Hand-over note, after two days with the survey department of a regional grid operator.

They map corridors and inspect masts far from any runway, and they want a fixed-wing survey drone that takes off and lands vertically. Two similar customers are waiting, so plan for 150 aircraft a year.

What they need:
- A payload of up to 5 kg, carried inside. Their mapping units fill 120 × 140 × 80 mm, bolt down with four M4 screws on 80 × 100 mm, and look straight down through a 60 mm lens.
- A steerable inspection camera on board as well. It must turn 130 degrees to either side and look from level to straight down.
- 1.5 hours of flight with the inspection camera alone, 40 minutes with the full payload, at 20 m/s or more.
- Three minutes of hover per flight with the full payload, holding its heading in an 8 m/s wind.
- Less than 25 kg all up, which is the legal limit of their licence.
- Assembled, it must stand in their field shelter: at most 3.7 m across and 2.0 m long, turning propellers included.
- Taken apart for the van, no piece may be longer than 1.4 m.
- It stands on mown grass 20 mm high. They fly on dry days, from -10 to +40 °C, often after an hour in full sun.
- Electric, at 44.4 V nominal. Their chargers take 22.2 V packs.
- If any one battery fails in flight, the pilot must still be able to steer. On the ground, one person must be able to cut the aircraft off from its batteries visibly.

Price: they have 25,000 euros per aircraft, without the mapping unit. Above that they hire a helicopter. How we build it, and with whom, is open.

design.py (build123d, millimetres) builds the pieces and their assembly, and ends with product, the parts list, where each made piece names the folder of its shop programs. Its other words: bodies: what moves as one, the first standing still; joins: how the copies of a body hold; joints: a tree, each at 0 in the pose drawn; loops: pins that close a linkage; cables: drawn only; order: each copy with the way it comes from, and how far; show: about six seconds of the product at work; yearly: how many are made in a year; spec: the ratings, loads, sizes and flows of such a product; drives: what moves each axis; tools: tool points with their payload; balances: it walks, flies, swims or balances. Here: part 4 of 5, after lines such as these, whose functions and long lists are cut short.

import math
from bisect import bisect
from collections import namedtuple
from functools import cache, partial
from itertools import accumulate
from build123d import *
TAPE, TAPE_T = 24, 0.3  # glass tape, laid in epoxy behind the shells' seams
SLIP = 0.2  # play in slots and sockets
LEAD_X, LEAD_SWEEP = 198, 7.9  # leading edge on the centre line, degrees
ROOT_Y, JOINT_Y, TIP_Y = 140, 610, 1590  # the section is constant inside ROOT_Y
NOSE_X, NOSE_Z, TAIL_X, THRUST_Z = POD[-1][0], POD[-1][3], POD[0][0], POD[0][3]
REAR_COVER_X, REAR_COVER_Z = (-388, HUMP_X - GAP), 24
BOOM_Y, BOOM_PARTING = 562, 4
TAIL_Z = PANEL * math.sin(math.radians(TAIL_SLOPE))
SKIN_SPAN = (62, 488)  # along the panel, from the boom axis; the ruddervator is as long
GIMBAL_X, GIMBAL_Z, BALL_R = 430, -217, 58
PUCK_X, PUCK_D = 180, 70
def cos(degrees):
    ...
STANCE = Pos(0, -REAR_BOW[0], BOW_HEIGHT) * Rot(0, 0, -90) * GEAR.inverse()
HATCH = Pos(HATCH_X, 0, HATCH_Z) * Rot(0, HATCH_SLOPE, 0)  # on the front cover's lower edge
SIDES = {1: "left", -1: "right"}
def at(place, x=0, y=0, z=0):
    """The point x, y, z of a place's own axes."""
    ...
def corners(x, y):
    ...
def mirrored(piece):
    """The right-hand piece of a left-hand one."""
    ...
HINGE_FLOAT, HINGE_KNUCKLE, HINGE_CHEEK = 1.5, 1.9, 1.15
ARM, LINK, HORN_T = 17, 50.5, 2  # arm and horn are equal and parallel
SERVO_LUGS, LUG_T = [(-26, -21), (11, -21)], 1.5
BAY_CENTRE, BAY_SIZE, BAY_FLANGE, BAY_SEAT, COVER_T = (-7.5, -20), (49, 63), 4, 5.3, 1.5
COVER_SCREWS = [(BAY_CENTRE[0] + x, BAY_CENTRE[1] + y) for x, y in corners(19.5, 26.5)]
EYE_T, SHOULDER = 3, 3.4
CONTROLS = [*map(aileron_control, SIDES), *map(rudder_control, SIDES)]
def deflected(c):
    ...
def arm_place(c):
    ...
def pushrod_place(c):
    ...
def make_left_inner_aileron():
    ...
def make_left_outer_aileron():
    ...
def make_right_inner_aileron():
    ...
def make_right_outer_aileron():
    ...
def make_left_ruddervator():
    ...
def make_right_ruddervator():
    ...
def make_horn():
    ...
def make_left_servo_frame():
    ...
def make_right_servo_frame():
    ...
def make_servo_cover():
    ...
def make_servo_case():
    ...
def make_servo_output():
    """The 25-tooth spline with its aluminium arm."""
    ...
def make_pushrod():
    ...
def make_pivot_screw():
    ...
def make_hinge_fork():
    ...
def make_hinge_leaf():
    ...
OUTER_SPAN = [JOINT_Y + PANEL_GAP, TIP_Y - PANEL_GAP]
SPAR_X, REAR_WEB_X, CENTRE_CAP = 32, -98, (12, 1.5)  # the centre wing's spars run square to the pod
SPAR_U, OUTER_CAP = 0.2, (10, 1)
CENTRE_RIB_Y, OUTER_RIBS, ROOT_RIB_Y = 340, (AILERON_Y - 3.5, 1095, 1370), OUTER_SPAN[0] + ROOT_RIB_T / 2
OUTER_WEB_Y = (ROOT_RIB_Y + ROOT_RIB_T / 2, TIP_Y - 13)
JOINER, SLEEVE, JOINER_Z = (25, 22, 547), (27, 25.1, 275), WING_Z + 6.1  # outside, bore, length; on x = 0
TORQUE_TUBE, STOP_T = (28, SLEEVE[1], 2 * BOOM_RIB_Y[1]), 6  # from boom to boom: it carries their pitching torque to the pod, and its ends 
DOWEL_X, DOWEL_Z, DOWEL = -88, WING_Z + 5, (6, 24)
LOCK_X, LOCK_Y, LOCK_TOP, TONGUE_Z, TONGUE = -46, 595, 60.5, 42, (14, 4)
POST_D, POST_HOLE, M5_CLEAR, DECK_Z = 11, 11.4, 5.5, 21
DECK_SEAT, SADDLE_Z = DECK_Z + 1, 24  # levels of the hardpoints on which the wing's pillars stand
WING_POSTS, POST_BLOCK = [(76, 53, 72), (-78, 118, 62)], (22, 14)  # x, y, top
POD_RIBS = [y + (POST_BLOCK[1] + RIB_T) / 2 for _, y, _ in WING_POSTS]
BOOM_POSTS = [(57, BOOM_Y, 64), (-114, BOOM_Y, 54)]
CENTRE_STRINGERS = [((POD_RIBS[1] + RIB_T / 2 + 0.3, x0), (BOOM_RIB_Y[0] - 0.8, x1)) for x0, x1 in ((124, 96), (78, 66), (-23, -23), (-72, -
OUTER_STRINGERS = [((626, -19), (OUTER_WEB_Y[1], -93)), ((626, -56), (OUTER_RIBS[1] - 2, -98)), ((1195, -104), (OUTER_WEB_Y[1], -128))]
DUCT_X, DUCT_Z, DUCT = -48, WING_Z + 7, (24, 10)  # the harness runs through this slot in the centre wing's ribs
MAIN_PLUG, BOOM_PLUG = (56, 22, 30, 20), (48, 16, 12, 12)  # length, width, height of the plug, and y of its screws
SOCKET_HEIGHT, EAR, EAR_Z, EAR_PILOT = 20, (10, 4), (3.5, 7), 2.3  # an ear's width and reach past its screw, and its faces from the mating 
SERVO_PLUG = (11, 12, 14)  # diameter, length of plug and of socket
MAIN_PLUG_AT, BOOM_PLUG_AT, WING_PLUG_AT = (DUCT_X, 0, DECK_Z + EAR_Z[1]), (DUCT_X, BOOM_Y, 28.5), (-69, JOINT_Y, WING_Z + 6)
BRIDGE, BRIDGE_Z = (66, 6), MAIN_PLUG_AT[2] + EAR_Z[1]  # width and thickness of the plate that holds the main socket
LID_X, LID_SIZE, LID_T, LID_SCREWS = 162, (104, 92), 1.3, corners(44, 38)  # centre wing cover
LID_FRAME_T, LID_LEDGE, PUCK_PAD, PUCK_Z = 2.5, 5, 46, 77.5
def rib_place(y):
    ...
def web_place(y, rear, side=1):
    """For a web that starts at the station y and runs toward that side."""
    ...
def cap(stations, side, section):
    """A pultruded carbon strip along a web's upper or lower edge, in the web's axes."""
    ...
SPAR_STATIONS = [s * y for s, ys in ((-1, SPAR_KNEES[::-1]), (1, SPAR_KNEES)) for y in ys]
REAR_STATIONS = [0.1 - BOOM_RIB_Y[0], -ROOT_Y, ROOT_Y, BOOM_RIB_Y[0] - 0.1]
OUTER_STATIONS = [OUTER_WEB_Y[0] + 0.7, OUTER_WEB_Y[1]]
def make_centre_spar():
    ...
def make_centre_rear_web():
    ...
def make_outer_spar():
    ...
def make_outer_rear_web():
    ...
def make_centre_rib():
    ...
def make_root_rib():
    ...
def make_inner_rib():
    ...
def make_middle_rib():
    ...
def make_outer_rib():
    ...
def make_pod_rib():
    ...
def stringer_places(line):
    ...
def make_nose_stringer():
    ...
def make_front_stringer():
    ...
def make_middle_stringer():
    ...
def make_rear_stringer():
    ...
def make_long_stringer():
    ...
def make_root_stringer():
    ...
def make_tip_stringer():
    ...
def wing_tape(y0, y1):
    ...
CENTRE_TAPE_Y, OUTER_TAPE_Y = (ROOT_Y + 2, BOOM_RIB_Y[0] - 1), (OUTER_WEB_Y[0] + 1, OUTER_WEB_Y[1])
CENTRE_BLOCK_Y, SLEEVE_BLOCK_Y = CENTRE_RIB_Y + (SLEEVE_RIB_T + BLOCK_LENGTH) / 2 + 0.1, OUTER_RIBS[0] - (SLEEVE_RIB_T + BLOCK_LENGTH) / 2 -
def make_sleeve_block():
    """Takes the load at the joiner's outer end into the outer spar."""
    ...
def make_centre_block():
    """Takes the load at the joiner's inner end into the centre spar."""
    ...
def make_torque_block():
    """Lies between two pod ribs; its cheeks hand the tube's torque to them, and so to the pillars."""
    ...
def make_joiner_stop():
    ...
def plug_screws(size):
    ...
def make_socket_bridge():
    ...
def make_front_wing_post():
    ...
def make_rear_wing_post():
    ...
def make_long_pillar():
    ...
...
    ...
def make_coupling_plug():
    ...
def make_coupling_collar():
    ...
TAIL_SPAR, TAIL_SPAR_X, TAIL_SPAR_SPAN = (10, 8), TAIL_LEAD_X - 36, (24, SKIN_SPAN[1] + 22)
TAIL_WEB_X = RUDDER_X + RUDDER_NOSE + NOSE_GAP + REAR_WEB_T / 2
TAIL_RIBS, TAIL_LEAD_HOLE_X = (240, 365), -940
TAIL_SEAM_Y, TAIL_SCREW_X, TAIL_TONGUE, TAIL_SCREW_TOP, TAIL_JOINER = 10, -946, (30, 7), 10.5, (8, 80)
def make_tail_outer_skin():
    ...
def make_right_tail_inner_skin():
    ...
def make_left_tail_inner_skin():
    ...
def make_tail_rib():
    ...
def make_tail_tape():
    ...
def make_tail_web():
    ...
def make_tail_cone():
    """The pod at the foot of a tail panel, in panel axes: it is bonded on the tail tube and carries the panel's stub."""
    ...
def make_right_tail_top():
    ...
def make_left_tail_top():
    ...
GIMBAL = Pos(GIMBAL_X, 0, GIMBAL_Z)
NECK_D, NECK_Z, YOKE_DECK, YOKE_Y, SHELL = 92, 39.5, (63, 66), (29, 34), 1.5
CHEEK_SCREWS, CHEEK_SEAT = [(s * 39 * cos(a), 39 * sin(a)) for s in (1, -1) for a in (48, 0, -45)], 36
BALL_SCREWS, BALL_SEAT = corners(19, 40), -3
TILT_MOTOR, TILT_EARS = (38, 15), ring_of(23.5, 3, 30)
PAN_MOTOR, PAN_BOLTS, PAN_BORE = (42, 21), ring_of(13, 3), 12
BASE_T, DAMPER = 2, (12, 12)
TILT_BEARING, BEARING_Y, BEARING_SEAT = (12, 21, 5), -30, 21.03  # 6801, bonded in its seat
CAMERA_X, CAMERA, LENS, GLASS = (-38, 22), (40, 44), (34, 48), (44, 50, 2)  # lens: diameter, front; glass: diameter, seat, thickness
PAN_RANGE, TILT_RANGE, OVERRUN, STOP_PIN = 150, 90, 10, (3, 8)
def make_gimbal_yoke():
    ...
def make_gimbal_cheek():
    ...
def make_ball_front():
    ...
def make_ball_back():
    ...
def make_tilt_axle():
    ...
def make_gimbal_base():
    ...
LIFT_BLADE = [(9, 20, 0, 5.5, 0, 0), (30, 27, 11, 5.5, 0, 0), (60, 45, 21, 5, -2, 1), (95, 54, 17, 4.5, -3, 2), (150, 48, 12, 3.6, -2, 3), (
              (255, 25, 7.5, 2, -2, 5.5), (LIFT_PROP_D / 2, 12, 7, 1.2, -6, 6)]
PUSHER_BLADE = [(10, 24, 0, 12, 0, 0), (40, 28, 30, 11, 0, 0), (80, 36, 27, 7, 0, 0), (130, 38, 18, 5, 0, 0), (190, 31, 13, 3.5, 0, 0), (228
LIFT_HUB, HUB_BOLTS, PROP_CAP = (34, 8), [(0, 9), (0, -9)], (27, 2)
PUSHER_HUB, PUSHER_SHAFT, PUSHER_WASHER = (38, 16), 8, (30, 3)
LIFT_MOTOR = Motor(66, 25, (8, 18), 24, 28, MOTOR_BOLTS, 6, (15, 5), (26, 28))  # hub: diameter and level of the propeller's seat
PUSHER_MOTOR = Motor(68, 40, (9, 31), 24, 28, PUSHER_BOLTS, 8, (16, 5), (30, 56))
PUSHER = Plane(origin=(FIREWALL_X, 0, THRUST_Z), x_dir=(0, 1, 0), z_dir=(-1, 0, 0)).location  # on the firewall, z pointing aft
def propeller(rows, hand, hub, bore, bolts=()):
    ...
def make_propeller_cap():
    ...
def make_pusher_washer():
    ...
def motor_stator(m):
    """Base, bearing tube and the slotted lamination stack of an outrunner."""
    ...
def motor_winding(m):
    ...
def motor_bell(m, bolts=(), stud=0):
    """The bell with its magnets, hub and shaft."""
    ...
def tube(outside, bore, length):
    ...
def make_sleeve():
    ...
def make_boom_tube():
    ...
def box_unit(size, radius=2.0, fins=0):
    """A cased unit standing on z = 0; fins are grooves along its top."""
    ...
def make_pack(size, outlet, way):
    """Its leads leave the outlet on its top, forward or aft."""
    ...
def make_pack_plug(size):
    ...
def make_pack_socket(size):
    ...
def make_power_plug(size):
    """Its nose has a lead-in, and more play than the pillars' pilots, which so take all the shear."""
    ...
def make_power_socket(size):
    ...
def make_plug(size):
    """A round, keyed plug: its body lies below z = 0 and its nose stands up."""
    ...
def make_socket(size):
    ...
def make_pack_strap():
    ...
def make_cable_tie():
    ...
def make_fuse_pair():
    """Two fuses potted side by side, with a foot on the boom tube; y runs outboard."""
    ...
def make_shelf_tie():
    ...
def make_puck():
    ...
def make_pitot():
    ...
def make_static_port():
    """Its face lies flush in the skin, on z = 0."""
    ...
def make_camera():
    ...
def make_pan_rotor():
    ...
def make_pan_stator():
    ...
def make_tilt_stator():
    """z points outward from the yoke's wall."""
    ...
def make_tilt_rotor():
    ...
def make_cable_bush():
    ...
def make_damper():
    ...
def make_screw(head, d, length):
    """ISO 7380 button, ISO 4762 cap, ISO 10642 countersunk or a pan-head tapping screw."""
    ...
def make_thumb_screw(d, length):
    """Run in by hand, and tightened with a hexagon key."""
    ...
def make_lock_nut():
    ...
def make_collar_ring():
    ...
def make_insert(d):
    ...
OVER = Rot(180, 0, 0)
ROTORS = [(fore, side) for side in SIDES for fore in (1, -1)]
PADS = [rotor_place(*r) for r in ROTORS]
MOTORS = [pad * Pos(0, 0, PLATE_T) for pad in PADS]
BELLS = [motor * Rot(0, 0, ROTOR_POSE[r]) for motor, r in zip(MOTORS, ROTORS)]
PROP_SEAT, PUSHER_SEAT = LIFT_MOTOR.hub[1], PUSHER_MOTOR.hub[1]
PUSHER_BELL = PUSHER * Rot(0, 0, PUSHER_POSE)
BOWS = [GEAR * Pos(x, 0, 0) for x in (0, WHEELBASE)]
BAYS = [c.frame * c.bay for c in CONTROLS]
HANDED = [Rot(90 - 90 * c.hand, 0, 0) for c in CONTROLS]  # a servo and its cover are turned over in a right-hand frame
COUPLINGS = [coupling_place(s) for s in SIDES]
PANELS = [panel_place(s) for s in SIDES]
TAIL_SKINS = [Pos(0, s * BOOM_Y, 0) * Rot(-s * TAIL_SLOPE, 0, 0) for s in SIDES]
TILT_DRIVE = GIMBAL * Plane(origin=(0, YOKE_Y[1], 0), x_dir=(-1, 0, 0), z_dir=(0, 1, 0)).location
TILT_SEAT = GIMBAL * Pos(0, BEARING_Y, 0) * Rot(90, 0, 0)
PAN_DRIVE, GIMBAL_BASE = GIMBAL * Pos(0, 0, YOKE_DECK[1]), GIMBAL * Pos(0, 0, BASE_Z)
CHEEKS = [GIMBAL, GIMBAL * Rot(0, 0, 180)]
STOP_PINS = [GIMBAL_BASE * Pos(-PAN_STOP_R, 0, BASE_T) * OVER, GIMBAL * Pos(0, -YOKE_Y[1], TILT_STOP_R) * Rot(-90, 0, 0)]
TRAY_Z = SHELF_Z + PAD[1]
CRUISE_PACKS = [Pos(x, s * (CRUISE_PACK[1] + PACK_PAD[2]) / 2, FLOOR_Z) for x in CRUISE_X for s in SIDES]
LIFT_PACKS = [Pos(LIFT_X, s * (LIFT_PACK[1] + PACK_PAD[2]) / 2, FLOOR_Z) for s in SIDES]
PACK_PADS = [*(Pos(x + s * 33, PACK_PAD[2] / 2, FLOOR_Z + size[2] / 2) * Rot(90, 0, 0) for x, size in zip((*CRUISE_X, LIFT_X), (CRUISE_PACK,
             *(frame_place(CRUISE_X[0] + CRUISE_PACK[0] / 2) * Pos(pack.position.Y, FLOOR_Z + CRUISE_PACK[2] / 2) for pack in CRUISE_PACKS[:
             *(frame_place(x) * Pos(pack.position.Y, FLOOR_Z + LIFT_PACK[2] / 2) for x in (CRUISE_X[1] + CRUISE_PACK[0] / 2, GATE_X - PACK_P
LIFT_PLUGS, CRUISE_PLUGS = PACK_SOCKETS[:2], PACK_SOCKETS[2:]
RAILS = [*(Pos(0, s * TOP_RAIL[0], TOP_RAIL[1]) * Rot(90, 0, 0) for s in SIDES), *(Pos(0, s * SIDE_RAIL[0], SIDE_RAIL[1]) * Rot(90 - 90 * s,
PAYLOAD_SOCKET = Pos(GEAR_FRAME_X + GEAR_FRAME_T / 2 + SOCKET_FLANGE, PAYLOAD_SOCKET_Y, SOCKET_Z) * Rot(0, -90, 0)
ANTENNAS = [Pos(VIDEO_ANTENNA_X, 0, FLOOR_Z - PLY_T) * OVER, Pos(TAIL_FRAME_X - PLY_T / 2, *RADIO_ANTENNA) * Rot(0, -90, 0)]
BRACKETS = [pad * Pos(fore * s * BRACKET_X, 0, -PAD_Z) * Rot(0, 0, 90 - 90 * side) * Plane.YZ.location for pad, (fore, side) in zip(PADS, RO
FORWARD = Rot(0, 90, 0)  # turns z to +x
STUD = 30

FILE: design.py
def outboard(side, x, y, z):
    """At y on that side, z pointing outboard."""
    return Pos(x, side * y, z) * Rot(-side * 90, 0, 0)


def spread(places, spots, z=0.0, turn=Pos()):
    return [place * Pos(x, y, z) * turn for place in places for x, y in spots]


def bearing_places(motors, m):
    return [motor * Pos(0, 0, z) for motor in motors for z in (0.5, m.height - 4 - m.bearing[1])]


def pivot_places(c):
    """The shoulder screws in the horn and in the servo's arm."""
    return [place * Pos(0, c.hand * (HORN_T / 2 + SHOULDER), -ARM) * Rot(-90 * c.hand, 0, 0) for place in (deflected(c), arm_place(c))]


def wing_ribs(y):
    return [rib_place(s * y) for s in SIDES]


def fitted(piece, places):
    return [STANCE * place * piece for place in places]


if __name__ == "__main__":
    outer_spars = [web_place(OUTER_STATIONS[0], False, s) for s in SIDES]
    centre_spar = web_place(SPAR_STATIONS[0], False)
    wing_posts = [(x, s * y) for x, y, _ in WING_POSTS for s in SIDES]
    boom_axes = [Pos(0, s * BOOM_Y, 0) for s in SIDES]
    boards = [board_place(s) for s in SIDES]
    wing_plugs = [outboard(s, *WING_PLUG_AT) * OVER for s in SIDES]
    tail_plugs = [place * Pos(0, 0, -SPIGOT[1]) * OVER for place in COUPLINGS]
    boom_plugs = [Pos(DUCT_X, s * BOOM_Y, BOOM_PLUG_AT[2]) for s in SIDES]
    power_plugs = [(Pos(*MAIN_PLUG_AT), MAIN_PLUG), *((place, BOOM_PLUG) for place in boom_plugs)]
    boom_posts = [(x, s * y) for x, y, _ in BOOM_POSTS for s in SIDES]
    controllers = [Pos(LIFT_ESC_X[fore], side * BOOM_Y, 0) for fore, side in ROTORS]
    bushes = [*(pad * Pos(0, -side * LEAD_Y) * OVER for pad, (_, side) in zip(PADS, ROTORS)), PUSHER * Pos(0, LEAD_Y, -FIREWALL_T) * OVER, GIMBAL_BASE * Pos(0, 0, BASE_T)]
    tapping, (m3x6, m3x8, m3x10) = make_screw("pan", 2.2, 6.5), [make_screw("button", 3, length) for length in (6, 8, 10)]
    assembly = Compound(children=[
        STANCE * make_left_pod_half(),  # Left pod half-1
        STANCE * make_right_pod_half(),  # Right pod half-1
        STANCE * HATCH * make_front_cover(),  # Front cover-1

        STANCE * HATCH * make_cover_frame(),  # Cover frame-1
        STANCE * make_cover_tongue(),  # Cover tongue-1
        STANCE * HATCH * make_front_sill(),  # Front sill-1
        STANCE * make_rear_cover(),  # Rear cover-1
        STANCE * make_rear_sill(),  # Rear sill-1
        STANCE * make_vent_cover(),  # Vent cover-1
        STANCE * make_payload_cover(),  # Payload cover-1
        STANCE * seam_tape(KEEL_TAPES[0]),  # Tail keel tape-1
        STANCE * seam_tape(KEEL_TAPES[1]),  # Rear keel tape-1
        STANCE * seam_tape(KEEL_TAPES[2]),  # Middle keel tape-1
        STANCE * seam_tape(KEEL_TAPES[3]),  # Front keel tape-1
        STANCE * seam_tape(KEEL_TAPES[4]),  # Nose keel tape-1
        STANCE * seam_tape(NOSE_TAPE, (NOSE_Z, 60)),  # Nose top tape-1
        STANCE * frame_place(NOSE_FRAME_X) * make_nose_frame(),  # Nose frame-1
        STANCE * frame_place(GEAR_FRAME_X) * make_gear_frame(),  # Gear frame-1
        STANCE * frame_place(FRONT_FRAME_X) * make_front_frame(),  # Front frame-1
        STANCE * frame_place(REAR_FRAME_X) * make_rear_frame(),  # Rear frame-1
        STANCE * frame_place(TAIL_FRAME_X) * make_tail_frame(),  # Tail frame-1
        STANCE * frame_place(FIREWALL_X) * make_firewall(),  # Firewall-1
        STANCE * make_firewall_seat(),  # Firewall seat-1
        *fitted(make_insert(3), spread([PUSHER], SEAT_SCREWS, -FIREWALL_T)),  # Seat insert
        *fitted(make_screw("countersunk", 3, 8), spread([PUSHER], SEAT_SCREWS)),  # Seat screw
        STANCE * Pos(0, 0, FLOOR_Z) * make_battery_floor(),  # Battery floor-1
        STANCE * frame_place(STOP_X) * make_pack_stop(),  # Pack stop-1
        *fitted(make_pack_rail(), RAILS),  # Pack rail
        STANCE * Pos(GATE_X, 0, FLOOR_Z) * make_pack_gate(),  # Pack gate-1
        *fitted(make_thumb_screw(3, 20), spread([Pos(GATE_X, 0, FLOOR_Z)], GATE_SCREWS, GATE_BOSS)),  # Gate screw
        STANCE * Pos(0, 0, DECK_Z) * make_wing_deck(),  # Wing deck-1
        STANCE * Pos(0, 0, SHELF_Z) * make_shelf(),  # Shelf-1
        STANCE * make_gimbal_doubler(),  # Gimbal doubler-1
        STANCE * BOWS[0] * make_rear_gear_doubler(),  # Rear gear doubler-1
        STANCE * BOWS[1] * make_front_gear_doubler(),  # Front gear doubler-1
        STANCE * BOWS[0] * make_rear_gear_pad(),  # Rear gear pad-1
        STANCE * BOWS[1] * make_front_gear_pad(),  # Front gear pad-1
        *fitted(make_leg_bow(), BOWS),  # Leg bow
        *fitted(make_screw("button", 5, 30), spread(BOWS, BOW_SCREWS, -BOW_T, OVER)),  # Bow screw
        *fitted(make_large_hardpoint(), spread(BOWS, BOW_SCREWS, DOUBLER_TOP)),  # Large hardpoint
        *fitted(make_deck_hardpoint(), spread([Pos()], wing_posts, DECK_Z - DECK_T, OVER)),  # Deck hardpoint
        *fitted(make_small_hardpoint(), spread([HATCH], HATCH_SCREWS, -PLY_T, OVER) + spread([Pos()], REAR_SCREWS, REAR_COVER_Z - PLY_T, OVER) + spread([Pos()], VENT_POSTS, SHELF_Z) + spread(boards, BOARD_HOLES, -SMALL_POINT[3]) + spread([Pos()], FLOOR_POINTS, FLOOR_Z - PLY_T, OVER)),  # Small hardpoint
        *fitted(make_long_post(), spread([HATCH], HATCH_SCREWS)),  # Long post
        *fitted(make_short_post(), spread([Pos()], REAR_SCREWS, REAR_COVER_Z)),  # Short post
        *fitted(make_thumb_screw(3, 35), spread([HATCH], HATCH_SCREWS, HATCH_POST)),  # Front cover screw
        *fitted(make_thumb_screw(3, 20), spread([Pos()], REAR_SCREWS, REAR_COVER_Z + REAR_POST)),  # Rear cover screw
        *fitted(m3x10, spread([Pos()], VENT_POSTS, SHELF_Z - PLY_T - 4, OVER)),  # Vent screw
        *fitted(m3x8, spread([Pos()], BELLY_POSTS, FLOOR_Z - PLY_T - SMALL_POINT[3] - 4, OVER)),  # Payload cover screw
        STANCE * Pos(NOSE_X, 0, NOSE_Z) * FORWARD * make_pitot(),  # Pitot probe-1
        *fitted(make_static_port(), map(static_place, SIDES)),  # Static port
        STANCE * Pos(NOSE_FRAME_X - (PLY_T + AIRSPEED[0]) / 2, 0, AIRSPEED_Z - AIRSPEED[2] / 2) * box_unit(AIRSPEED),  # Airspeed module-1
        *fitted(make_pack(CRUISE_PACK, CRUISE_OUTLET, 1), CRUISE_PACKS),  # Cruise pack
        *fitted(make_pack(LIFT_PACK, LIFT_OUTLET, -1), LIFT_PACKS),  # Lift pack
        *fitted(box_unit(PACK_PAD), PACK_PADS),  # Pack pad
        *fitted(make_pack_plug(CRUISE_PLUG), CRUISE_PLUGS),  # Cruise plug
        *fitted(make_pack_plug(LIFT_PLUG), LIFT_PLUGS),  # Lift plug
        *fitted(make_pack_socket(CRUISE_PLUG), CRUISE_PLUGS),  # Cruise socket
        *fitted(make_pack_socket(LIFT_PLUG), LIFT_PLUGS),  # Lift socket
        STANCE * PAYLOAD_SOCKET * make_socket(SERVO_PLUG),  # Payload socket-1
        STANCE * Pos(STRAP_X, 0, FLOOR_Z) * make_pack_strap(),  # Lift strap-1
        *fitted(make_power_board(), boards),  # Power board
        *fitted(m3x6, spread(boards, BOARD_HOLES, BOARD[2])),  # Board screw
        *fitted(tube(PAD[0], 0, PAD[1]), spread([Pos(TRAY_X, 0, 0)], corners(29, 39), SHELF_Z)),  # Gel pad
        STANCE * Pos(TRAY_X, 0, TRAY_Z) * make_avionics_tray(),  # Avionics tray-1
        STANCE * Pos(TRAY_X, AUTOPILOT_Y, TRAY_Z + TRAY[2]) * box_unit(AUTOPILOT, 4),  # Autopilot-1
        STANCE * Pos(TRAY_X, RADIO_Y, TRAY_Z + TRAY[2]) * box_unit(RADIO, 2, 5),  # Data radio-1
        STANCE * Pos(VIDEO_X, 0, FLOOR_Z) * box_unit(VIDEO, 2, 7),  # Video transmitter-1
        *fitted(box_unit(ANTENNA), ANTENNAS),  # Antenna
        STANCE * Pos(PUSHER_ESC_X, 0, SHELF_Z - PLY_T) * OVER * box_unit(PUSHER_ESC, 3, 7),  # Pusher controller-1
        *fitted(make_shelf_tie(), [Pos(x, 0, SHELF_Z) for x in PUSHER_TIES]),  # Shelf tie
        STANCE * Pos(*MAIN_PLUG_AT) * make_power_plug(MAIN_PLUG),  # Main plug-1
        STANCE * Pos(*MAIN_PLUG_AT) * make_power_socket(MAIN_PLUG),  # Main socket-1
        *fitted(make_screw("pan", 2.9, 9.5), [place * over * Pos(x, y, -EAR_Z[0]) for place, size in power_plugs for over in (Pos(), OVER) for x, y in plug_screws(size)]),  # Connector screw

        STANCE * PUSHER * motor_stator(PUSHER_MOTOR),  # Pusher stator-1
        STANCE * PUSHER * motor_winding(PUSHER_MOTOR),  # Pusher winding-1
        *fitted(tube(PUSHER_MOTOR.bearing[0], PUSHER_MOTOR.shaft, PUSHER_MOTOR.bearing[1]), bearing_places([PUSHER], PUSHER_MOTOR)),  # Pusher bearing
        STANCE * PUSHER_BELL * motor_bell(PUSHER_MOTOR, stud=STUD),  # Pusher bell-1
        *fitted(make_screw("button", 4, 8), spread([PUSHER], PUSHER_BOLTS, -FIREWALL_T, OVER)),  # Firewall screw
        STANCE * PUSHER_BELL * Pos(0, 0, PUSHER_SEAT + PUSHER_HUB[1] / 2) * OVER * propeller(PUSHER_BLADE, -1, PUSHER_HUB, PUSHER_SHAFT + 0.1),  # Pusher propeller-1
        STANCE * PUSHER_BELL * Pos(0, 0, PUSHER_SEAT + PUSHER_HUB[1]) * make_pusher_washer(),  # Pusher washer-1
        STANCE * PUSHER_BELL * Pos(0, 0, PUSHER_SEAT + PUSHER_HUB[1] + PUSHER_WASHER[1]) * make_lock_nut(),  # Pusher nut-1

        STANCE * make_centre_upper_skin(),  # Centre upper skin-1
        STANCE * make_centre_lower_skin(),  # Centre lower skin-1
        STANCE * centre_spar * make_centre_spar(),  # Centre spar-1
        STANCE * centre_spar * cap(SPAR_STATIONS, 1, CENTRE_CAP),  # Centre upper cap-1
        STANCE * centre_spar * cap(SPAR_STATIONS, -1, CENTRE_CAP),  # Centre lower cap-1
        STANCE * web_place(REAR_STATIONS[0], True) * make_centre_rear_web(),  # Centre rear web-1
        *fitted(make_pod_rib(), wing_ribs(POD_RIBS[0]) + wing_ribs(POD_RIBS[1])),  # Pod rib
        STANCE * Pos(DUCT_X, 0, BRIDGE_Z) * make_socket_bridge(),  # Socket bridge-1
        *fitted(make_front_wing_post(), [Pos(0, y, 0) for _, y in wing_posts[:2]]),  # Front wing post
        *fitted(make_rear_wing_post(), [Pos(0, y, 0) for _, y in wing_posts[2:]]),  # Rear wing post
        *fitted(make_long_pillar(), spread([Pos()], wing_posts[:2], DECK_SEAT)),  # Long pillar
        *fitted(make_middle_pillar(), spread([Pos()], wing_posts[2:], DECK_SEAT) + spread([Pos()], boom_posts[:2], SADDLE_Z)),  # Middle pillar
        *fitted(make_short_pillar(), spread([Pos()], boom_posts[2:], SADDLE_Z)),  # Short pillar
        *fitted(make_centre_rib(), wing_ribs(CENTRE_RIB_Y)),  # Centre rib
        STANCE * outboard(1, 0, -TORQUE_TUBE[2] / 2, JOINER_Z) * tube(*TORQUE_TUBE),  # Torque tube-1
        *fitted(make_joiner_stop(), [outboard(s, 0, JOINT_Y - JOINER[2] / 2 - SLIP - STOP_T, JOINER_Z) for s in SIDES]),  # Joiner stop
        *fitted(make_torque_block(), [Pos(0, s * sum(POD_RIBS) / 2, JOINER_Z) for s in SIDES]),  # Torque block
        *fitted(make_centre_block(), [Pos(0, s * CENTRE_BLOCK_Y, JOINER_Z) for s in SIDES]),  # Centre block
        *fitted(make_nose_stringer(), stringer_places(CENTRE_STRINGERS[0])),  # Nose stringer
        *fitted(make_front_stringer(), stringer_places(CENTRE_STRINGERS[1])),  # Front stringer
        *fitted(make_middle_stringer(), stringer_places(CENTRE_STRINGERS[2])),  # Middle stringer
        *fitted(make_rear_stringer(), stringer_places(CENTRE_STRINGERS[3])),  # Rear stringer
        STANCE * wing_tape(*CENTRE_TAPE_Y),  # Left centre tape-1
        STANCE * mirrored(wing_tape(*CENTRE_TAPE_Y)),  # Right centre tape-1
        STANCE * make_left_boom_rib(),  # Left boom rib-1
        STANCE * make_right_boom_rib(),  # Right boom rib-1
        STANCE * make_wing_cover_frame(),  # Wing cover frame-1
        STANCE * make_wing_cover(),  # Wing cover-1
        *fitted(tapping, [Pos(LID_X + x, y, lid_seat(x, y)) for x, y in LID_SCREWS]),  # Wing cover screw
        STANCE * Pos(PUCK_X, 0, PUCK_Z) * make_puck(),  # Satellite receiver-1
        *fitted(make_thumb_screw(5, 60), spread([Pos()], wing_posts[:2], WING_POSTS[0][2])),  # Front wing screw
        *fitted(make_thumb_screw(5, 50), spread([Pos()], wing_posts[2:], WING_POSTS[1][2])),  # Rear wing screw
        *fitted(make_sleeve(), [outboard(s, 0, OUTER_SPAN[0], JOINER_Z) for s in SIDES]),  # Joiner sleeve
        *fitted(tube(*JOINER), [outboard(s, 0, JOINT_Y - JOINER[2] / 2, JOINER_Z) for s in SIDES]),  # Wing joiner
        *fitted(make_plug(SERVO_PLUG), wing_plugs + tail_plugs),  # Servo plug
        *fitted(make_socket(SERVO_PLUG), wing_plugs + tail_plugs),  # Servo socket

        STANCE * make_left_upper_skin(),  # Left upper skin-1
        STANCE * make_right_upper_skin(),  # Right upper skin-1
        STANCE * make_left_lower_skin(),  # Left lower skin-1
        STANCE * make_right_lower_skin(),  # Right lower skin-1
        STANCE * make_left_wing_tip(),  # Left wing tip-1
        STANCE * make_right_wing_tip(),  # Right wing tip-1
        *fitted(make_outer_spar(), outer_spars),  # Outer spar
        *fitted(cap(OUTER_STATIONS, 1, OUTER_CAP), outer_spars),  # Outer upper cap
        *fitted(cap(OUTER_STATIONS, -1, OUTER_CAP), outer_spars),  # Outer lower cap
        *fitted(make_outer_rear_web(), [web_place(OUTER_STATIONS[0], True, s) for s in SIDES]),  # Outer rear web
        *fitted(make_root_rib(), wing_ribs(ROOT_RIB_Y)),  # Root rib
        *fitted(make_inner_rib(), wing_ribs(OUTER_RIBS[0])),  # Inner rib
        *fitted(make_middle_rib(), wing_ribs(OUTER_RIBS[1])),  # Middle rib
        *fitted(make_outer_rib(), wing_ribs(OUTER_RIBS[2])),  # Outer rib
        *fitted(make_sleeve_block(), [Pos(0, s * SLEEVE_BLOCK_Y, JOINER_Z) * Rot(90 - 90 * s, 0, 0) for s in SIDES]),  # Sleeve block
        *fitted(make_long_stringer(), stringer_places(OUTER_STRINGERS[0])),  # Long stringer
        *fitted(make_root_stringer(), stringer_places(OUTER_STRINGERS[1])),  # Root stringer
        *fitted(make_tip_stringer(), stringer_places(OUTER_STRINGERS[2])),  # Tip stringer
        STANCE * wing_tape(*OUTER_TAPE_Y),  # Left wing tape-1
        STANCE * mirrored(wing_tape(*OUTER_TAPE_Y)),  # Right wing tape-1
        *fitted(tube(DOWEL[0], 0, DOWEL[1]), [outboard(s, DOWEL_X, OUTER_WEB_Y[0] - DOWEL[1], DOWEL_Z) for s in SIDES]),  # Wing dowel
        *fitted(make_lock_tongue(), [Pos(LOCK_X, s * LOCK_Y, TONGUE_Z + TONGUE[1] / 2) * Rot(0, 0, 90 - 90 * s) for s in SIDES]),  # Lock tongue
        *fitted(make_thumb_screw(4, 20), [Pos(LOCK_X, s * LOCK_Y, LOCK_TOP) for s in SIDES]),  # Lock screw

        STANCE * deflected(CONTROLS[0]) * make_left_inner_aileron(),  # Left inner aileron-1
        STANCE * deflected(CONTROLS[0]) * make_left_outer_aileron(),  # Left outer aileron-1
        STANCE * deflected(CONTROLS[1]) * make_right_inner_aileron(),  # Right inner aileron-1
        STANCE * deflected(CONTROLS[1]) * make_right_outer_aileron(),  # Right outer aileron-1
        STANCE * deflected(CONTROLS[2]) * make_left_ruddervator(),  # Left ruddervator-1
        STANCE * deflected(CONTROLS[3]) * make_right_ruddervator(),  # Right ruddervator-1
        *fitted(make_hinge_fork(), [c.frame * Pos(0, y, 0) for c in CONTROLS for y in c.hinges]),  # Hinge fork
        *fitted(make_hinge_leaf(), [deflected(c) * Pos(0, y, 0) for c in CONTROLS for y in c.hinges]),  # Hinge leaf
        *fitted(make_horn(), [deflected(c) * Rot(90, 0, 0) for c in CONTROLS]),  # Horn
        *fitted(make_left_servo_frame(), [BAYS[0], BAYS[3]]),  # Left servo frame
        *fitted(make_right_servo_frame(), BAYS[1:3]),  # Right servo frame
        *fitted(make_servo_case(), [bay * over for bay, over in zip(BAYS, HANDED)]),  # Servo case
        *fitted(make_servo_output(), [arm_place(c) * Rot(0, 0, 90 - 90 * c.hand) for c in CONTROLS]),  # Servo output
        *fitted(tapping, [bay * Pos(x, c.hand * y, -LUG_T / 2) * OVER for c, bay in zip(CONTROLS, BAYS) for x, y in SERVO_LUGS]),  # Servo screw
        *fitted(make_servo_cover(), [bay * Pos(0, 0, -BAY_SEAT - COVER_T / 2) * over for bay, over in zip(BAYS, HANDED)]),  # Servo cover
        *fitted(tapping, [bay * Pos(x, c.hand * y, -BAY_SEAT - COVER_T) * OVER for c, bay in zip(CONTROLS, BAYS) for x, y in COVER_SCREWS]),  # Servo cover screw
        *fitted(make_pushrod(), map(pushrod_place, CONTROLS)),  # Pushrod
        *fitted(make_pivot_screw(), [place for c in CONTROLS for place in pivot_places(c)]),  # Pivot screw

        STANCE * boom_axes[0] * make_left_boom_back(),  # Left boom back-1
        STANCE * boom_axes[1] * make_right_boom_back(),  # Right boom back-1
        *fitted(make_boom_belly(), boom_axes),  # Boom belly
        *fitted(make_left_lap_strip(), boom_axes),  # Left lap strip
        *fitted(mirrored(make_left_lap_strip()), boom_axes),  # Right lap strip
        *fitted(make_boom_tube(), [axis * Pos(BOOM_TUBE_X[0], 0, 0) * FORWARD for axis in boom_axes]),  # Boom tube
        *fitted(make_boom_cradle(), [axis * frame_place(x) for axis in boom_axes for x in CRADLE_X]),  # Boom cradle
        *fitted(make_boom_hardpoint(), [axis * frame_place(x) for axis in boom_axes for x, _, _ in BOOM_POSTS]),  # Boom hardpoint
        *fitted(tube(CROSS_PIN[0], 0, CROSS_PIN[1]), [axis * outboard(1, x, -CROSS_PIN[1] / 2, 0) for axis in boom_axes for x in PIN_X]),  # Cross pin
        *fitted(make_thumb_screw(5, 50), [Pos(BOOM_POSTS[0][0], s * BOOM_Y, BOOM_POSTS[0][2]) for s in SIDES]),  # Front boom screw
        *fitted(make_thumb_screw(5, 40), [Pos(BOOM_POSTS[1][0], s * BOOM_Y, BOOM_POSTS[1][2]) for s in SIDES]),  # Rear boom screw
        *fitted(make_plug_saddle(), spread(boom_axes, [(DUCT_X, 0)])),  # Plug saddle
        *fitted(make_fuse_pair(), [axis * Pos(sum(FUSES_X) / 2, 0, 0) * Rot(0, 0, 90 - 90 * s) for axis, s in zip(boom_axes, SIDES)]),  # Fuse pair
        *fitted(make_power_plug(BOOM_PLUG), boom_plugs),  # Boom plug
        *fitted(make_power_socket(BOOM_PLUG), boom_plugs),  # Boom socket
        *fitted(make_cooler(), spread(controllers, [(0, 0)], ESC_Z)),  # Cooler
        *fitted(box_unit(LIFT_ESC, 2, 4), spread(controllers, [(0, 0)], ESC_Z)),  # Lift controller
        *fitted(make_cable_tie(), spread(controllers, [(TIE_X, 0), (-TIE_X, 0)])),  # Cable tie
        *fitted(make_motor_bracket(), BRACKETS),  # Motor bracket
        *fitted(make_cable_bush(), bushes),  # Cable bush
        *fitted(make_motor_plate(), PADS),  # Motor plate
        *fitted(m3x10, spread(PADS, PLATE_SCREWS, PLATE_T)),  # Plate screw
        *fitted(make_screw("countersunk", 4, 10), spread(PADS, MOTOR_BOLTS, 0, OVER)),  # Motor screw
        *fitted(motor_stator(LIFT_MOTOR), MOTORS),  # Lift stator
        *fitted(motor_winding(LIFT_MOTOR), MOTORS),  # Lift winding
        *fitted(tube(LIFT_MOTOR.bearing[0], LIFT_MOTOR.shaft, LIFT_MOTOR.bearing[1]), bearing_places(MOTORS, LIFT_MOTOR)),  # Lift bearing
        *fitted(motor_bell(LIFT_MOTOR, HUB_BOLTS), BELLS),  # Lift bell
        *fitted(propeller(LIFT_BLADE, -1, LIFT_HUB, LIFT_MOTOR.shaft + 0.1, HUB_BOLTS), spread(BELLS[::3], [(0, 0)], PROP_SEAT + LIFT_HUB[1] / 2)),  # Clockwise propeller
        *fitted(propeller(LIFT_BLADE, 1, LIFT_HUB, LIFT_MOTOR.shaft + 0.1, HUB_BOLTS), spread(BELLS[1:3], [(0, 0)], PROP_SEAT + LIFT_HUB[1] / 2)),  # Anticlockwise propeller
        *fitted(make_propeller_cap(), spread(BELLS, [(0, 0)], PROP_SEAT + LIFT_HUB[1])),  # Propeller cap
        *fitted(make_screw("cap", 3, 16), spread(BELLS, HUB_BOLTS, PROP_SEAT + LIFT_HUB[1] + PROP_CAP[1])),  # Propeller screw

        *fitted(make_coupling_socket(), COUPLINGS),  # Coupling socket
        *fitted(tube(KEY[0], 0, KEY[1]), spread(COUPLINGS, [(KEY_R, 0)], 2 - KEY[1])),  # Coupling key
        *fitted(make_coupling_plug(), COUPLINGS),  # Coupling plug
        *fitted(make_coupling_collar(), COUPLINGS),  # Coupling collar
        *fitted(make_collar_ring(), spread(COUPLINGS, [(0, 0)], RING_Z)),  # Collar ring
        *fitted(tube(*TAIL_TUBE), spread(COUPLINGS, [(0, 0)], FLANGE[1])),  # Tail tube
        *fitted(make_tail_cone(), PANELS),  # Tail cone
        *fitted(make_tail_outer_skin(), [TAIL_SKINS[0] * Pos(0, -sum(SKIN_SPAN), 0), TAIL_SKINS[1]]),  # Tail outer skin
        STANCE * TAIL_SKINS[0] * make_left_tail_inner_skin(),  # Left tail inner skin-1
        STANCE * TAIL_SKINS[1] * make_right_tail_inner_skin(),  # Right tail inner skin-1
        *fitted(tube(*TAIL_SPAR, TAIL_SPAR_SPAN[1] - TAIL_SPAR_SPAN[0]), [place * outboard(1, TAIL_SPAR_X, TAIL_SPAR_SPAN[0], 0) for place in PANELS]),  # Tail spar
        *fitted(make_tail_rib(), [place * rib_place(s) for place in PANELS for s in TAIL_RIBS]),  # Tail rib
        *fitted(make_tail_web(), [place * frame_place(TAIL_WEB_X) for place in PANELS]),  # Tail web
        *fitted(make_tail_tape(), PANELS),  # Tail tape
        STANCE * make_left_tail_top(),  # Left tail top-1
        STANCE * make_right_tail_top(),  # Right tail top-1
        STANCE * outboard(1, TAIL_SPAR_X, -TAIL_JOINER[1] / 2, TAIL_Z) * tube(TAIL_JOINER[0], 0, TAIL_JOINER[1]),  # Tail joiner-1
        STANCE * Pos(TAIL_SCREW_X, 0, TAIL_Z + TAIL_TONGUE[1] / 2) * make_insert(4),  # Tail insert-1
        STANCE * Pos(TAIL_SCREW_X, 0, TAIL_Z + TAIL_SCREW_TOP) * make_thumb_screw(4, 16),  # Tail screw-1

        STANCE * Pos(CONTROLLER_X, 0, FLOOR_Z - PLY_T) * OVER * box_unit(CONTROLLER),  # Gimbal controller-1
        *fitted(m3x8, spread([Pos(GIMBAL_X, 0, 0)], GIMBAL_SCREWS, FLOOR_Z)),  # Floor screw
        *fitted(make_damper(), spread([GIMBAL_BASE], GIMBAL_SCREWS, BASE_T)),  # Damper
        STANCE * GIMBAL_BASE * make_gimbal_base(),  # Gimbal base-1
        *fitted(m3x6, spread([GIMBAL_BASE], PAN_BOLTS, BASE_T) + spread([GIMBAL_BASE], GIMBAL_SCREWS, 0, OVER)),  # Base screw
        STANCE * PAN_DRIVE * make_pan_stator(),  # Pan stator-1
        STANCE * PAN_DRIVE * make_pan_rotor(),  # Pan rotor-1
        *fitted(m3x8, spread([GIMBAL], PAN_BOLTS, YOKE_DECK[0], OVER)),  # Yoke screw
        STANCE * GIMBAL * make_gimbal_yoke(),  # Gimbal yoke-1
        *fitted(make_gimbal_cheek(), CHEEKS),  # Gimbal cheek
        *fitted(tapping, [cheek * outboard(1, x, CHEEK_SEAT, z) for cheek in CHEEKS for x, z in CHEEK_SCREWS]),  # Cheek screw
        STANCE * TILT_DRIVE * make_tilt_stator(),  # Tilt stator-1
        STANCE * TILT_DRIVE * make_tilt_rotor(),  # Tilt rotor-1
        *fitted(tapping, spread([TILT_DRIVE], TILT_EARS, 2)),  # Tilt motor screw
        STANCE * TILT_SEAT * tube(TILT_BEARING[1], 15.4, TILT_BEARING[2]),  # Tilt bearing outer ring-1
        STANCE * TILT_SEAT * tube(14.9, TILT_BEARING[0], TILT_BEARING[2]),  # Tilt bearing inner ring-1
        STANCE * TILT_SEAT * Pos(0, 0, TILT_BEARING[2]) * make_tilt_axle(),  # Tilt axle-1
        STANCE * GIMBAL * make_ball_front(),  # Camera front shell-1
        STANCE * GIMBAL * make_ball_back(),  # Camera rear shell-1
        *fitted(make_screw("pan", 2.2, 9.5), [GIMBAL * Pos(BALL_SEAT, y, z) * Rot(0, -90, 0) for y, z in BALL_SCREWS]),  # Shell screw
        STANCE * GIMBAL * make_camera(),  # Zoom camera-1
        STANCE * GIMBAL * Pos(GLASS[1], 0, 0) * FORWARD * tube(GLASS[0], 0, GLASS[2]),  # Camera window-1
        *fitted(tube(STOP_PIN[0], 0, STOP_PIN[1]), STOP_PINS),  # Stop pin
    ])


# ---------------------------------------------------------------- the product

WHITE, BLACK, WOOD, BARE, NYLON = "#eceeef paint", "#1c1c1e paint", "birch", "aluminium", "#e8e8e4 plastic"
SHEET, BAR = "aluminium 5052-H32", "aluminium 6061-T6"
MADE = {
    ("ABS", WHITE): ["Left pod half", "Right pod half", "Front cover", "Rear cover", "Centre upper skin", "Centre lower skin", "Left upper skin", "Right upper skin", "Left lower skin",
                     "Right lower skin", "Left boom back", "Right boom back", "Boom belly", "Tail outer skin", "Left tail inner skin", "Right tail inner skin", "Servo cover"],
    ("PA12", WHITE): ["Vent cover", "Payload cover", "Rear gear pad", "Front gear pad", "Wing cover", "Left wing tip", "Right wing tip", "Left inner aileron", "Left outer aileron", "Right inner aileron",
                      "Right outer aileron", "Left ruddervator", "Right ruddervator", "Tail cone", "Left tail top", "Right tail top", "Gimbal yoke", "Gimbal cheek", "Camera front shell", "Camera rear shell"],
    ("PA12", NYLON): ["Rear gear doubler", "Front gear doubler", "Front wing post", "Rear wing post", "Left boom rib", "Right boom rib", "Wing cover frame", "Left servo frame", "Right servo frame",
                      "Cover frame", "Cover tongue", "Front sill", "Rear sill", "Plug saddle", "Firewall seat", "Pack gate", "Torque block", "Centre block", "Sleeve block"],
    ("PA12", BLACK): ["Gimbal doubler"],
    ("plywood", WOOD): ["Nose frame", "Gear frame", "Front frame", "Rear frame", "Tail frame", "Battery floor", "Wing deck", "Shelf", "Centre spar",
                        "Centre rear web", "Pod rib", "Centre rib", "Outer spar", "Outer rear web", "Socket bridge", "Inner rib", "Middle rib", "Outer rib", "Boom cradle", "Tail rib", "Tail web",
                        "Pack stop", "Pack rail", "Joiner stop"],
    ("foam", "#d9d2a8 plastic"): ["Nose stringer", "Front stringer", "Middle stringer", "Rear stringer", "Long stringer", "Root stringer", "Tip stringer"],  # rigid PVC core foam, 60 kg/m3
    ("phenolic laminate", "#26221f plastic"): ["Avionics tray"],
    ("aluminium 7075-T6", WHITE): ["Leg bow"],
    (SHEET, WHITE): ["Cooler"],
    (BAR, "anodised aluminium"): ["Motor bracket", "Boom hardpoint", "Deck hardpoint", "Long pillar", "Middle pillar", "Short pillar"],
    (BAR, BARE): ["Large hardpoint", "Small hardpoint", "Long post", "Short post", "Lock tongue", "Tilt axle", "Pusher washer"],
    (BAR, "black anodised aluminium"): ["Firewall", "Gimbal base", "Horn", "Root rib", "Motor plate", "Propeller cap", "Coupling socket", "Coupling plug", "Coupling collar"],
    ("FR4", "green plastic"): ["Power board"],
}
STANDARD = {
    "ISO7380 M3x6": ["Board screw", "Base screw"], "ISO7380 M3x8": ["Floor screw", "Yoke screw", "Payload cover screw"], "ISO7380 M3x10": ["Plate screw", "Vent screw"], "ISO7380 M4x8": ["Firewall screw"],
    "ISO7380 M5x30": ["Bow screw"], "ISO10642 M4x10": ["Motor screw"], "ISO4762 M3x16": ["Propeller screw"], "ISO7040 M8": ["Pusher nut"], "ISO10642 M3x8": ["Seat screw"], "INSERT M3x6": ["Seat insert"],
    "TAPPING 2.2x6.5": ["Wing cover screw", "Servo screw", "Servo cover screw", "Cheek screw", "Tilt motor screw"], "TAPPING 2.2x9.5": ["Shell screw"], "INSERT M4x6": ["Tail insert"],
    "ISO2338 6x24": ["Wing dowel"], "ISO2338 3x8": ["Coupling key", "Stop pin"], "ISO2338 3x28": ["Cross pin"], "TAPPING 2.9x9.5": ["Connector screw"],
    "ORING 30x1.5": ["Collar ring"], "BEARING 6801": ["Tilt bearing outer ring", "Tilt bearing inner ring"],
}
PITCH = {2: 0.4, 3: 0.5, 4: 0.7, 5: 0.8, 8: 1.25, THREAD_D: 1.5}


def thread(male, d, start, end):
    return {"male": male, "d": d, "pitch": PITCH[d], "from": list(start), "to": list(end)}


def tapped(d, spots, z0, z1):
    return [thread(False, d, (x, y, z0), (x, y, z1)) for x, y in spots]


def bought(name, material, finish, grams, threads=(), **more):
    return {"bought": name, "material": material, "finish": finish, "grams": grams, **({"threads": threads} if threads else {}), **more}


def thumb_screw(d, length):
    """The M5 screws of wing and booms are locked by their preload, at 4 N m; the others by a nylon patch."""
    material, density = ("stainless steel", 0.0079) if d > 3 else ("aluminium", 0.0027)
    name = f"knurled thumb screw M{d}x{length} with hexagon socket" + " and nylon locking patch" * (d < 5)
    return bought(name, material, material, round(0.78 * d * d * (length + 8 * d) * density, 1), [thread(True, d, (0, 0, 0), (0, 0, -length))])


def tape(length):
    return bought(f"glass fibre tape {TAPE} x {TAPE_T} x {length:.0f}", "glass fibre", "#d8dcc8 plastic", round(length * TAPE * TAPE_T * 0.0016, 1), flexible=True)


def carbon(name, grams):
    return bought(f"carbon fibre {name}", "carbon fibre", "#202022 plastic", grams)


def motor(prefix, name, m, grams, threads):
    return {f"{prefix} stator": bought(name, "aluminium", BLACK, grams[0], tapped(4, m.bolts, 0, 5.5)), f"{prefix} winding": bought(name, "copper", "copper", grams[1]),
            f"{prefix} bearing": bought(name, "steel", "steel", 4), f"{prefix} bell": bought(name, "aluminium", BLACK, grams[2], threads)}


def connector(prefix, kind, rating, grams):
    return {f"{prefix} {half}": bought(f"keyed {kind} {half}, {rating}", "PA6", "black plastic", grams) for half in ("plug", "socket")}


SERVO, HINGE = "digital wing servo 6 V 1.2 N m, metal gears 300:1, with arm and plug", f"nylon hinge point 3.2 mm with steel pin and {2 * HINGE_FLOAT:.0f} mm end float"
PAN, TILT = "hollow-shaft gimbal motor 42 mm 12 V 3 W with encoder", "gimbal motor 38 mm 12 V 3 W with encoder"
PIECES = {
    **{name: {"folder": name.lower().replace(" ", "_"), "material": material, "finish": finish} for (material, finish), names in MADE.items() for name in names},
    **{name: {"bought": size} for size, names in STANDARD.items() for name in names},
    **motor("Lift", "outrunner motor 170 rpm/V 44.4 V 50 A", LIFT_MOTOR, (92, 52, 88), tapped(3, HUB_BOLTS, PROP_SEAT, LIFT_MOTOR.height - 4)),
    **motor("Pusher", "outrunner motor 190 rpm/V 44.4 V 60 A", PUSHER_MOTOR, (165, 95, 162), [thread(True, PUSHER_SHAFT, (0, 0, PUSHER_SEAT + PUSHER_HUB[1] - 2), (0, 0, PUSHER_SEAT + STUD))]),
    **connector("Main", "blind-mate", "2 x 150 A, 200 A peak, 4 x 10 A and 16 signals", 34), **connector("Boom", "blind-mate", "2 x 90 A, 2 x 3 A and 6 signals", 16),
    **connector("Servo", "round", "3 x 3 A", 2), "Payload socket": bought("keyed round socket, 2 x 3 A and 4 signals", "PA6", "black plastic", 2),
    "Clockwise propeller": carbon("propeller 22 x 8 inch, clockwise", 42), "Anticlockwise propeller": carbon("propeller 22 x 8 inch, anticlockwise", 42),
    "Pusher propeller": bought("beech pusher propeller 19 x 12 inch", "beech", "#dfb678 paint", 85),
    "Lift controller": bought("brushless speed controller 12S 60 A", "aluminium", BLACK, 55), "Pusher controller": bought("brushless speed controller 12S 100 A", "aluminium", BLACK, 110),
    "Cruise pack": bought("lithium-ion pack 6S 16 Ah 22.2 V with 60 A fuse, protection board, thermistor, pull cord and leads", "battery", "#2c4f9e plastic", 1500),
    "Lift pack": bought("44.4 V string of two lithium-polymer packs 6S 4 Ah 22.2 V 45C, taped together, with link plug, 200 A fuse, protection board that blocks return current, thermistors and leads", "battery", "#3a3a3e plastic", 1100),
    "Fuse pair": bought("potted fuse pair 2 x 80 A 75 V, with foot for a 25 mm tube", "PA6", "black plastic", 14),
    "Pack pad": bought("self-adhesive foam pad 62 x 44 x 2", "foam", "black rubber", 0.4),
    "Cruise plug": bought("anti-spark plug XT90, 2 x 45 A", "PA6", "#e3b505 plastic", 8), "Lift plug": bought("anti-spark plug QS8, 2 x 110 A, 300 A peak", "PA6", "black plastic", 25),
    "Cruise socket": bought("panel socket XT90, 2 x 45 A", "PA6", "#e3b505 plastic", 8), "Lift socket": bought("panel socket QS8, 2 x 110 A, 300 A peak", "PA6", "black plastic", 20),
    "Lift strap": bought("non-slip hook-and-loop strap 20 x 550", "fabric", "black fabric", 10, flexible=True),
    **{f"{name} keel tape": tape(x1 - x0) for name, (x0, x1) in zip(("Tail", "Rear", "Middle", "Front", "Nose"), KEEL_TAPES)}, "Nose top tape": tape(65), "Tail tape": tape(404),
    **{f"{side} {name} tape": tape((y1 - y0) / cos(LEAD_SWEEP)) for side in ("Left", "Right") for name, (y0, y1) in (("centre", CENTRE_TAPE_Y), ("wing", OUTER_TAPE_Y))},
    **{f"{side} lap strip": bought(f"ABS strip {LAP} x {LAP_T} x 1160", "ABS", "white plastic", 7.5, flexible=True) for side in ("Left", "Right")},
    "Cable tie": bought("cable tie 4 x 150", "PA6", "black plastic", 0.5, flexible=True), "Shelf tie": bought("cable tie 4 x 200", "PA6", "black plastic", 0.7, flexible=True),
    "Cable bush": bought("nylon cable bush 10 x 7", "PA6", "black plastic", 0.2),
    "Autopilot": bought("autopilot 5 V 4 W, with inertial sensors and barometers", "aluminium", "#d9731c paint", 75), "Data radio": bought("data and control radio 5 V 2 W", "aluminium", BLACK, 35),
    "Satellite receiver": bought("satellite receiver 5 V with safety switch", "ABS", "#17171a plastic", 45), "Airspeed module": bought("airspeed and compass module 5 V, CAN", "ABS", "black plastic", 12),
    "Video transmitter": bought("video encoder and transmitter 5.8 GHz 12 V 6 W with card recorder", "aluminium", BLACK, 45),
    "Antenna": bought("self-adhesive dipole antenna 2.4 and 5.8 GHz", "FR4", "black plastic", 2), "Static port": bought("flush static port 6 mm with hose nipple", "aluminium", WHITE, 0.4),
    "Pitot probe": bought("pitot probe 4 x 190", "aluminium", "#8a8c90 paint", 7), "Gel pad": bought("self-adhesive gel pad 14 x 8", "silicone", "#4f9fd0 plastic", 1.2),
    "Servo case": bought(SERVO, "aluminium", BLACK, 26), "Servo output": bought(SERVO, "aluminium", BLACK, 3, [thread(False, 2, (0, -HORN_T / 2, -ARM), (0, HORN_T / 2, -ARM))]),
    "Pushrod": bought("pushrod M2 with two rod ends", "steel", "blackened steel", 2),
    "Pivot screw": bought("shoulder screw 3 x 3.4, M2", "steel", "blackened steel", 0.5, [thread(True, 2, (0, 0, -SHOULDER), (0, 0, -SHOULDER - HORN_T))]),
    "Hinge fork": bought(HINGE, "PA6", "white plastic", 0.3), "Hinge leaf": bought(HINGE, "PA6", "white plastic", 0.2),
    "Centre upper cap": carbon("strip 12 x 1.5 x 1200", 33), "Centre lower cap": carbon("strip 12 x 1.5 x 1200", 33),
    "Outer upper cap": carbon("strip 10 x 1 x 967", 15), "Outer lower cap": carbon("strip 10 x 1 x 967", 15),
    "Joiner sleeve": carbon("sleeve 27 x 25.1 x 275, one end closed", 33), "Wing joiner": carbon("tube 25 x 22 x 547", 93), "Torque tube": carbon("tube 28 x 25.1 x 1220, wound at 45 degrees", 229),
    "Boom tube": carbon("tube 25 x 23 x 1143 with a glass outer ply, a port 22 x 7 and seven cross holes", 133),
    "Tail tube": carbon("tube 30 x 27 x 220", 45), "Tail spar": carbon("tube 10 x 8 x 486", 21), "Tail joiner": carbon("rod 8 x 80", 6),
    "Front wing screw": thumb_screw(5, 60), "Rear wing screw": thumb_screw(5, 50), "Front boom screw": thumb_screw(5, 50), "Rear boom screw": thumb_screw(5, 40),
    "Lock screw": thumb_screw(4, 20), "Tail screw": thumb_screw(4, 16), "Front cover screw": thumb_screw(3, 35), "Rear cover screw": thumb_screw(3, 20), "Gate screw": thumb_screw(3, 20),
    "Gimbal controller": bought("two-axis gimbal controller, 18 to 52 V in, 12 V 3 A out", "aluminium", BLACK, 18),
    "Pan stator": bought(PAN, "aluminium", BLACK, 38, tapped(3, PAN_BOLTS, PAN_MOTOR[1], PAN_MOTOR[1] - 6)), "Pan rotor": bought(PAN, "aluminium", BLACK, 30, tapped(3, PAN_BOLTS, 0, 5.5)),
    "Tilt stator": bought(TILT, "aluminium", BLACK, 26), "Tilt rotor": bought(TILT, "aluminium", BLACK, 24),
    "Damper": bought("rubber bobbin mount 12 x 12, M3", "rubber", "black rubber", 2.5, tapped(3, [(0, 0)], 0, 5) + tapped(3, [(0, 0)], DAMPER[1], DAMPER[1] - 5)),
    "Zoom camera": bought("block camera 30x zoom 12 V 4 W with inertial sensor", "aluminium", BLACK, 210), "Camera window": bought("coated glass disc 44 x 2", "glass", "#101318 plastic", 8),
}
PIECES["Coupling socket"]["threads"] = [thread(True, THREAD_D, (0, 0, -THREAD_L), (0, 0, 0))]
PIECES["Coupling collar"]["threads"] = [thread(False, THREAD_D, (0, 0, -COLLAR_FRONT), (0, 0, FLANGE[1] - RELIEF[1]))]


def some(piece, first=1, last=None):
    """The names of a run of copies."""
    return [f"{piece}-{n}" for n in range(first, (last or first) + 1)]


def share(piece, k, count=1):
    """The copies that belong to the k-th unit, counted from 0, of which each has so many."""
    return some(piece, k * count + 1, (k + 1) * count)


def firsts(*pieces):
    return [f"{piece}-1" for piece in pieces]


def spot(place, x=0, y=0, z=0):
    return [round(v, 3) for v in at(STANCE * place, x, y, z)]


def way(place, x=0, y=0, z=0):
    return [round(v, 6) for v in at(STANCE * place, x, y, z) - at(STANCE * place)]


BODIES, JOINS, JOINTS, LOOPS, DRIVES = {"airframe": firsts("Left pod half")}, [], [], [], []
AXES = Pos()
UP, DOWN, AHEAD, ASTERN, LEFT, RIGHT = (way(AXES, *v) for v in ((0, 0, 1), (0, 0, -1), (1, 0, 0), (-1, 0, 0), (0, 1, 0), (0, -1, 0)))


def join(these, those, how="glue"):
    JOINS.extend([a, b, how] for a in these for b in those)


def put(copies, side=UP, travel=80):
    return {"put": copies, "from": side, "travel": travel}


def by_path(copies, *moves):
    return {"put": copies, "path": [way(AXES, *move) for move in moves]}


def built(name, steps, side, travel):
    """A group that is built aside and then put in."""
    return [{"group": name, "steps": steps}, put([f"@{name}"], side, travel)]


def hinge(name, on, moves, place, axis, copies, limits=None):
    BODIES[moves] = copies
    JOINTS.append({"name": name, "type": "hinge", "on": on, "moves": moves, "at": spot(place), "axis": way(place, *axis), **({"range": limits} if limits else {})})


def drive(joint, by, rated, peak, speed):
    DRIVES.append({"joint": joint, "by": by, "rated": rated, "peak": peak, "speed": speed})


def control_steps(k, surface, web, skin):
    """Hangs the k-th control surface, and fits its servo and linkage."""
    c, bay, servo = CONTROLS[k], BAYS[k], share("Servo case", k) + share("Servo output", k)
    forks, leaves, horn, pivots = share("Hinge fork", k, 3), share("Hinge leaf", k, 3), share("Horn", k), share("Pivot screw", k, 2)
    hinge(c.name, "airframe", c.name, c.frame, (0, 1, 0), surface + horn + leaves + pivots[:1], [-c.throw - c.pose, c.throw - c.pose])
    # Arm and rod end have no range of their own; the linkage turns them exactly as far as the surface
    hinge(f"{c.name} servo", "airframe", f"{c.name} arm", arm_place(c), (0, 1, 0), servo[1:] + pivots[1:])
    hinge(f"{c.name} rod end", f"{c.name} arm", f"{c.name} rod", arm_place(c) * Pos(0, 0, -ARM), (0, 1, 0), share("Pushrod", k))
    LOOPS.append({"between": [f"{c.name} rod", c.name], "at": spot(deflected(c), z=-ARM), "axis": way(c.frame, y=1)})
    drive(c.name, servo, 0.5, 1.05, 350)  # on the 5.8 V rail, less the drop in the leads
    join(surface[:1], horn + leaves[:1] + surface[1:])
    join(surface[-1:], leaves[1:])
    join(web, forks)
    join(skin, SERVO_FRAMES[k])
    below, beside = way(bay, z=-1), way(c.frame, y=c.hand)
    hang = [*(put([length], beside, 40) for length in surface), put(horn, way(deflected(c), z=-1), 30), *(put([fork, leaf], way(deflected(c), x=1), 40) for fork, leaf in zip(forks, leaves))]
    return [{"group": c.name, "steps": hang}, {"put": [f"@{c.name}"], "path": [way(c.frame, x=-13), way(AXES, x=-80)]}, put(servo, below), put(share("Servo screw", k, 2), below), put(share("Servo cover", k), below),
            put(share("Servo cover screw", k, 4), below), put(share("Pushrod", k), way(c.frame, z=-1)), put(pivots, beside, 12)]


SERVO_FRAMES = [["Left servo frame-1"], ["Right servo frame-1"], ["Right servo frame-2"], ["Left servo frame-2"]]
ROTOR_NAMES = [f"{'front' if fore > 0 else 'rear'} {SIDES[side]} rotor" for fore, side in ROTORS]
PROPELLERS = [["Clockwise propeller-1"], ["Anticlockwise propeller-1"], ["Anticlockwise propeller-2"], ["Clockwise propeller-2"]]


def motor_copies(prefix, k):
    return [*share(f"{prefix} stator", k), *share(f"{prefix} winding", k), *share(f"{prefix} bearing", k, 2), *share(f"{prefix} bell", k)]
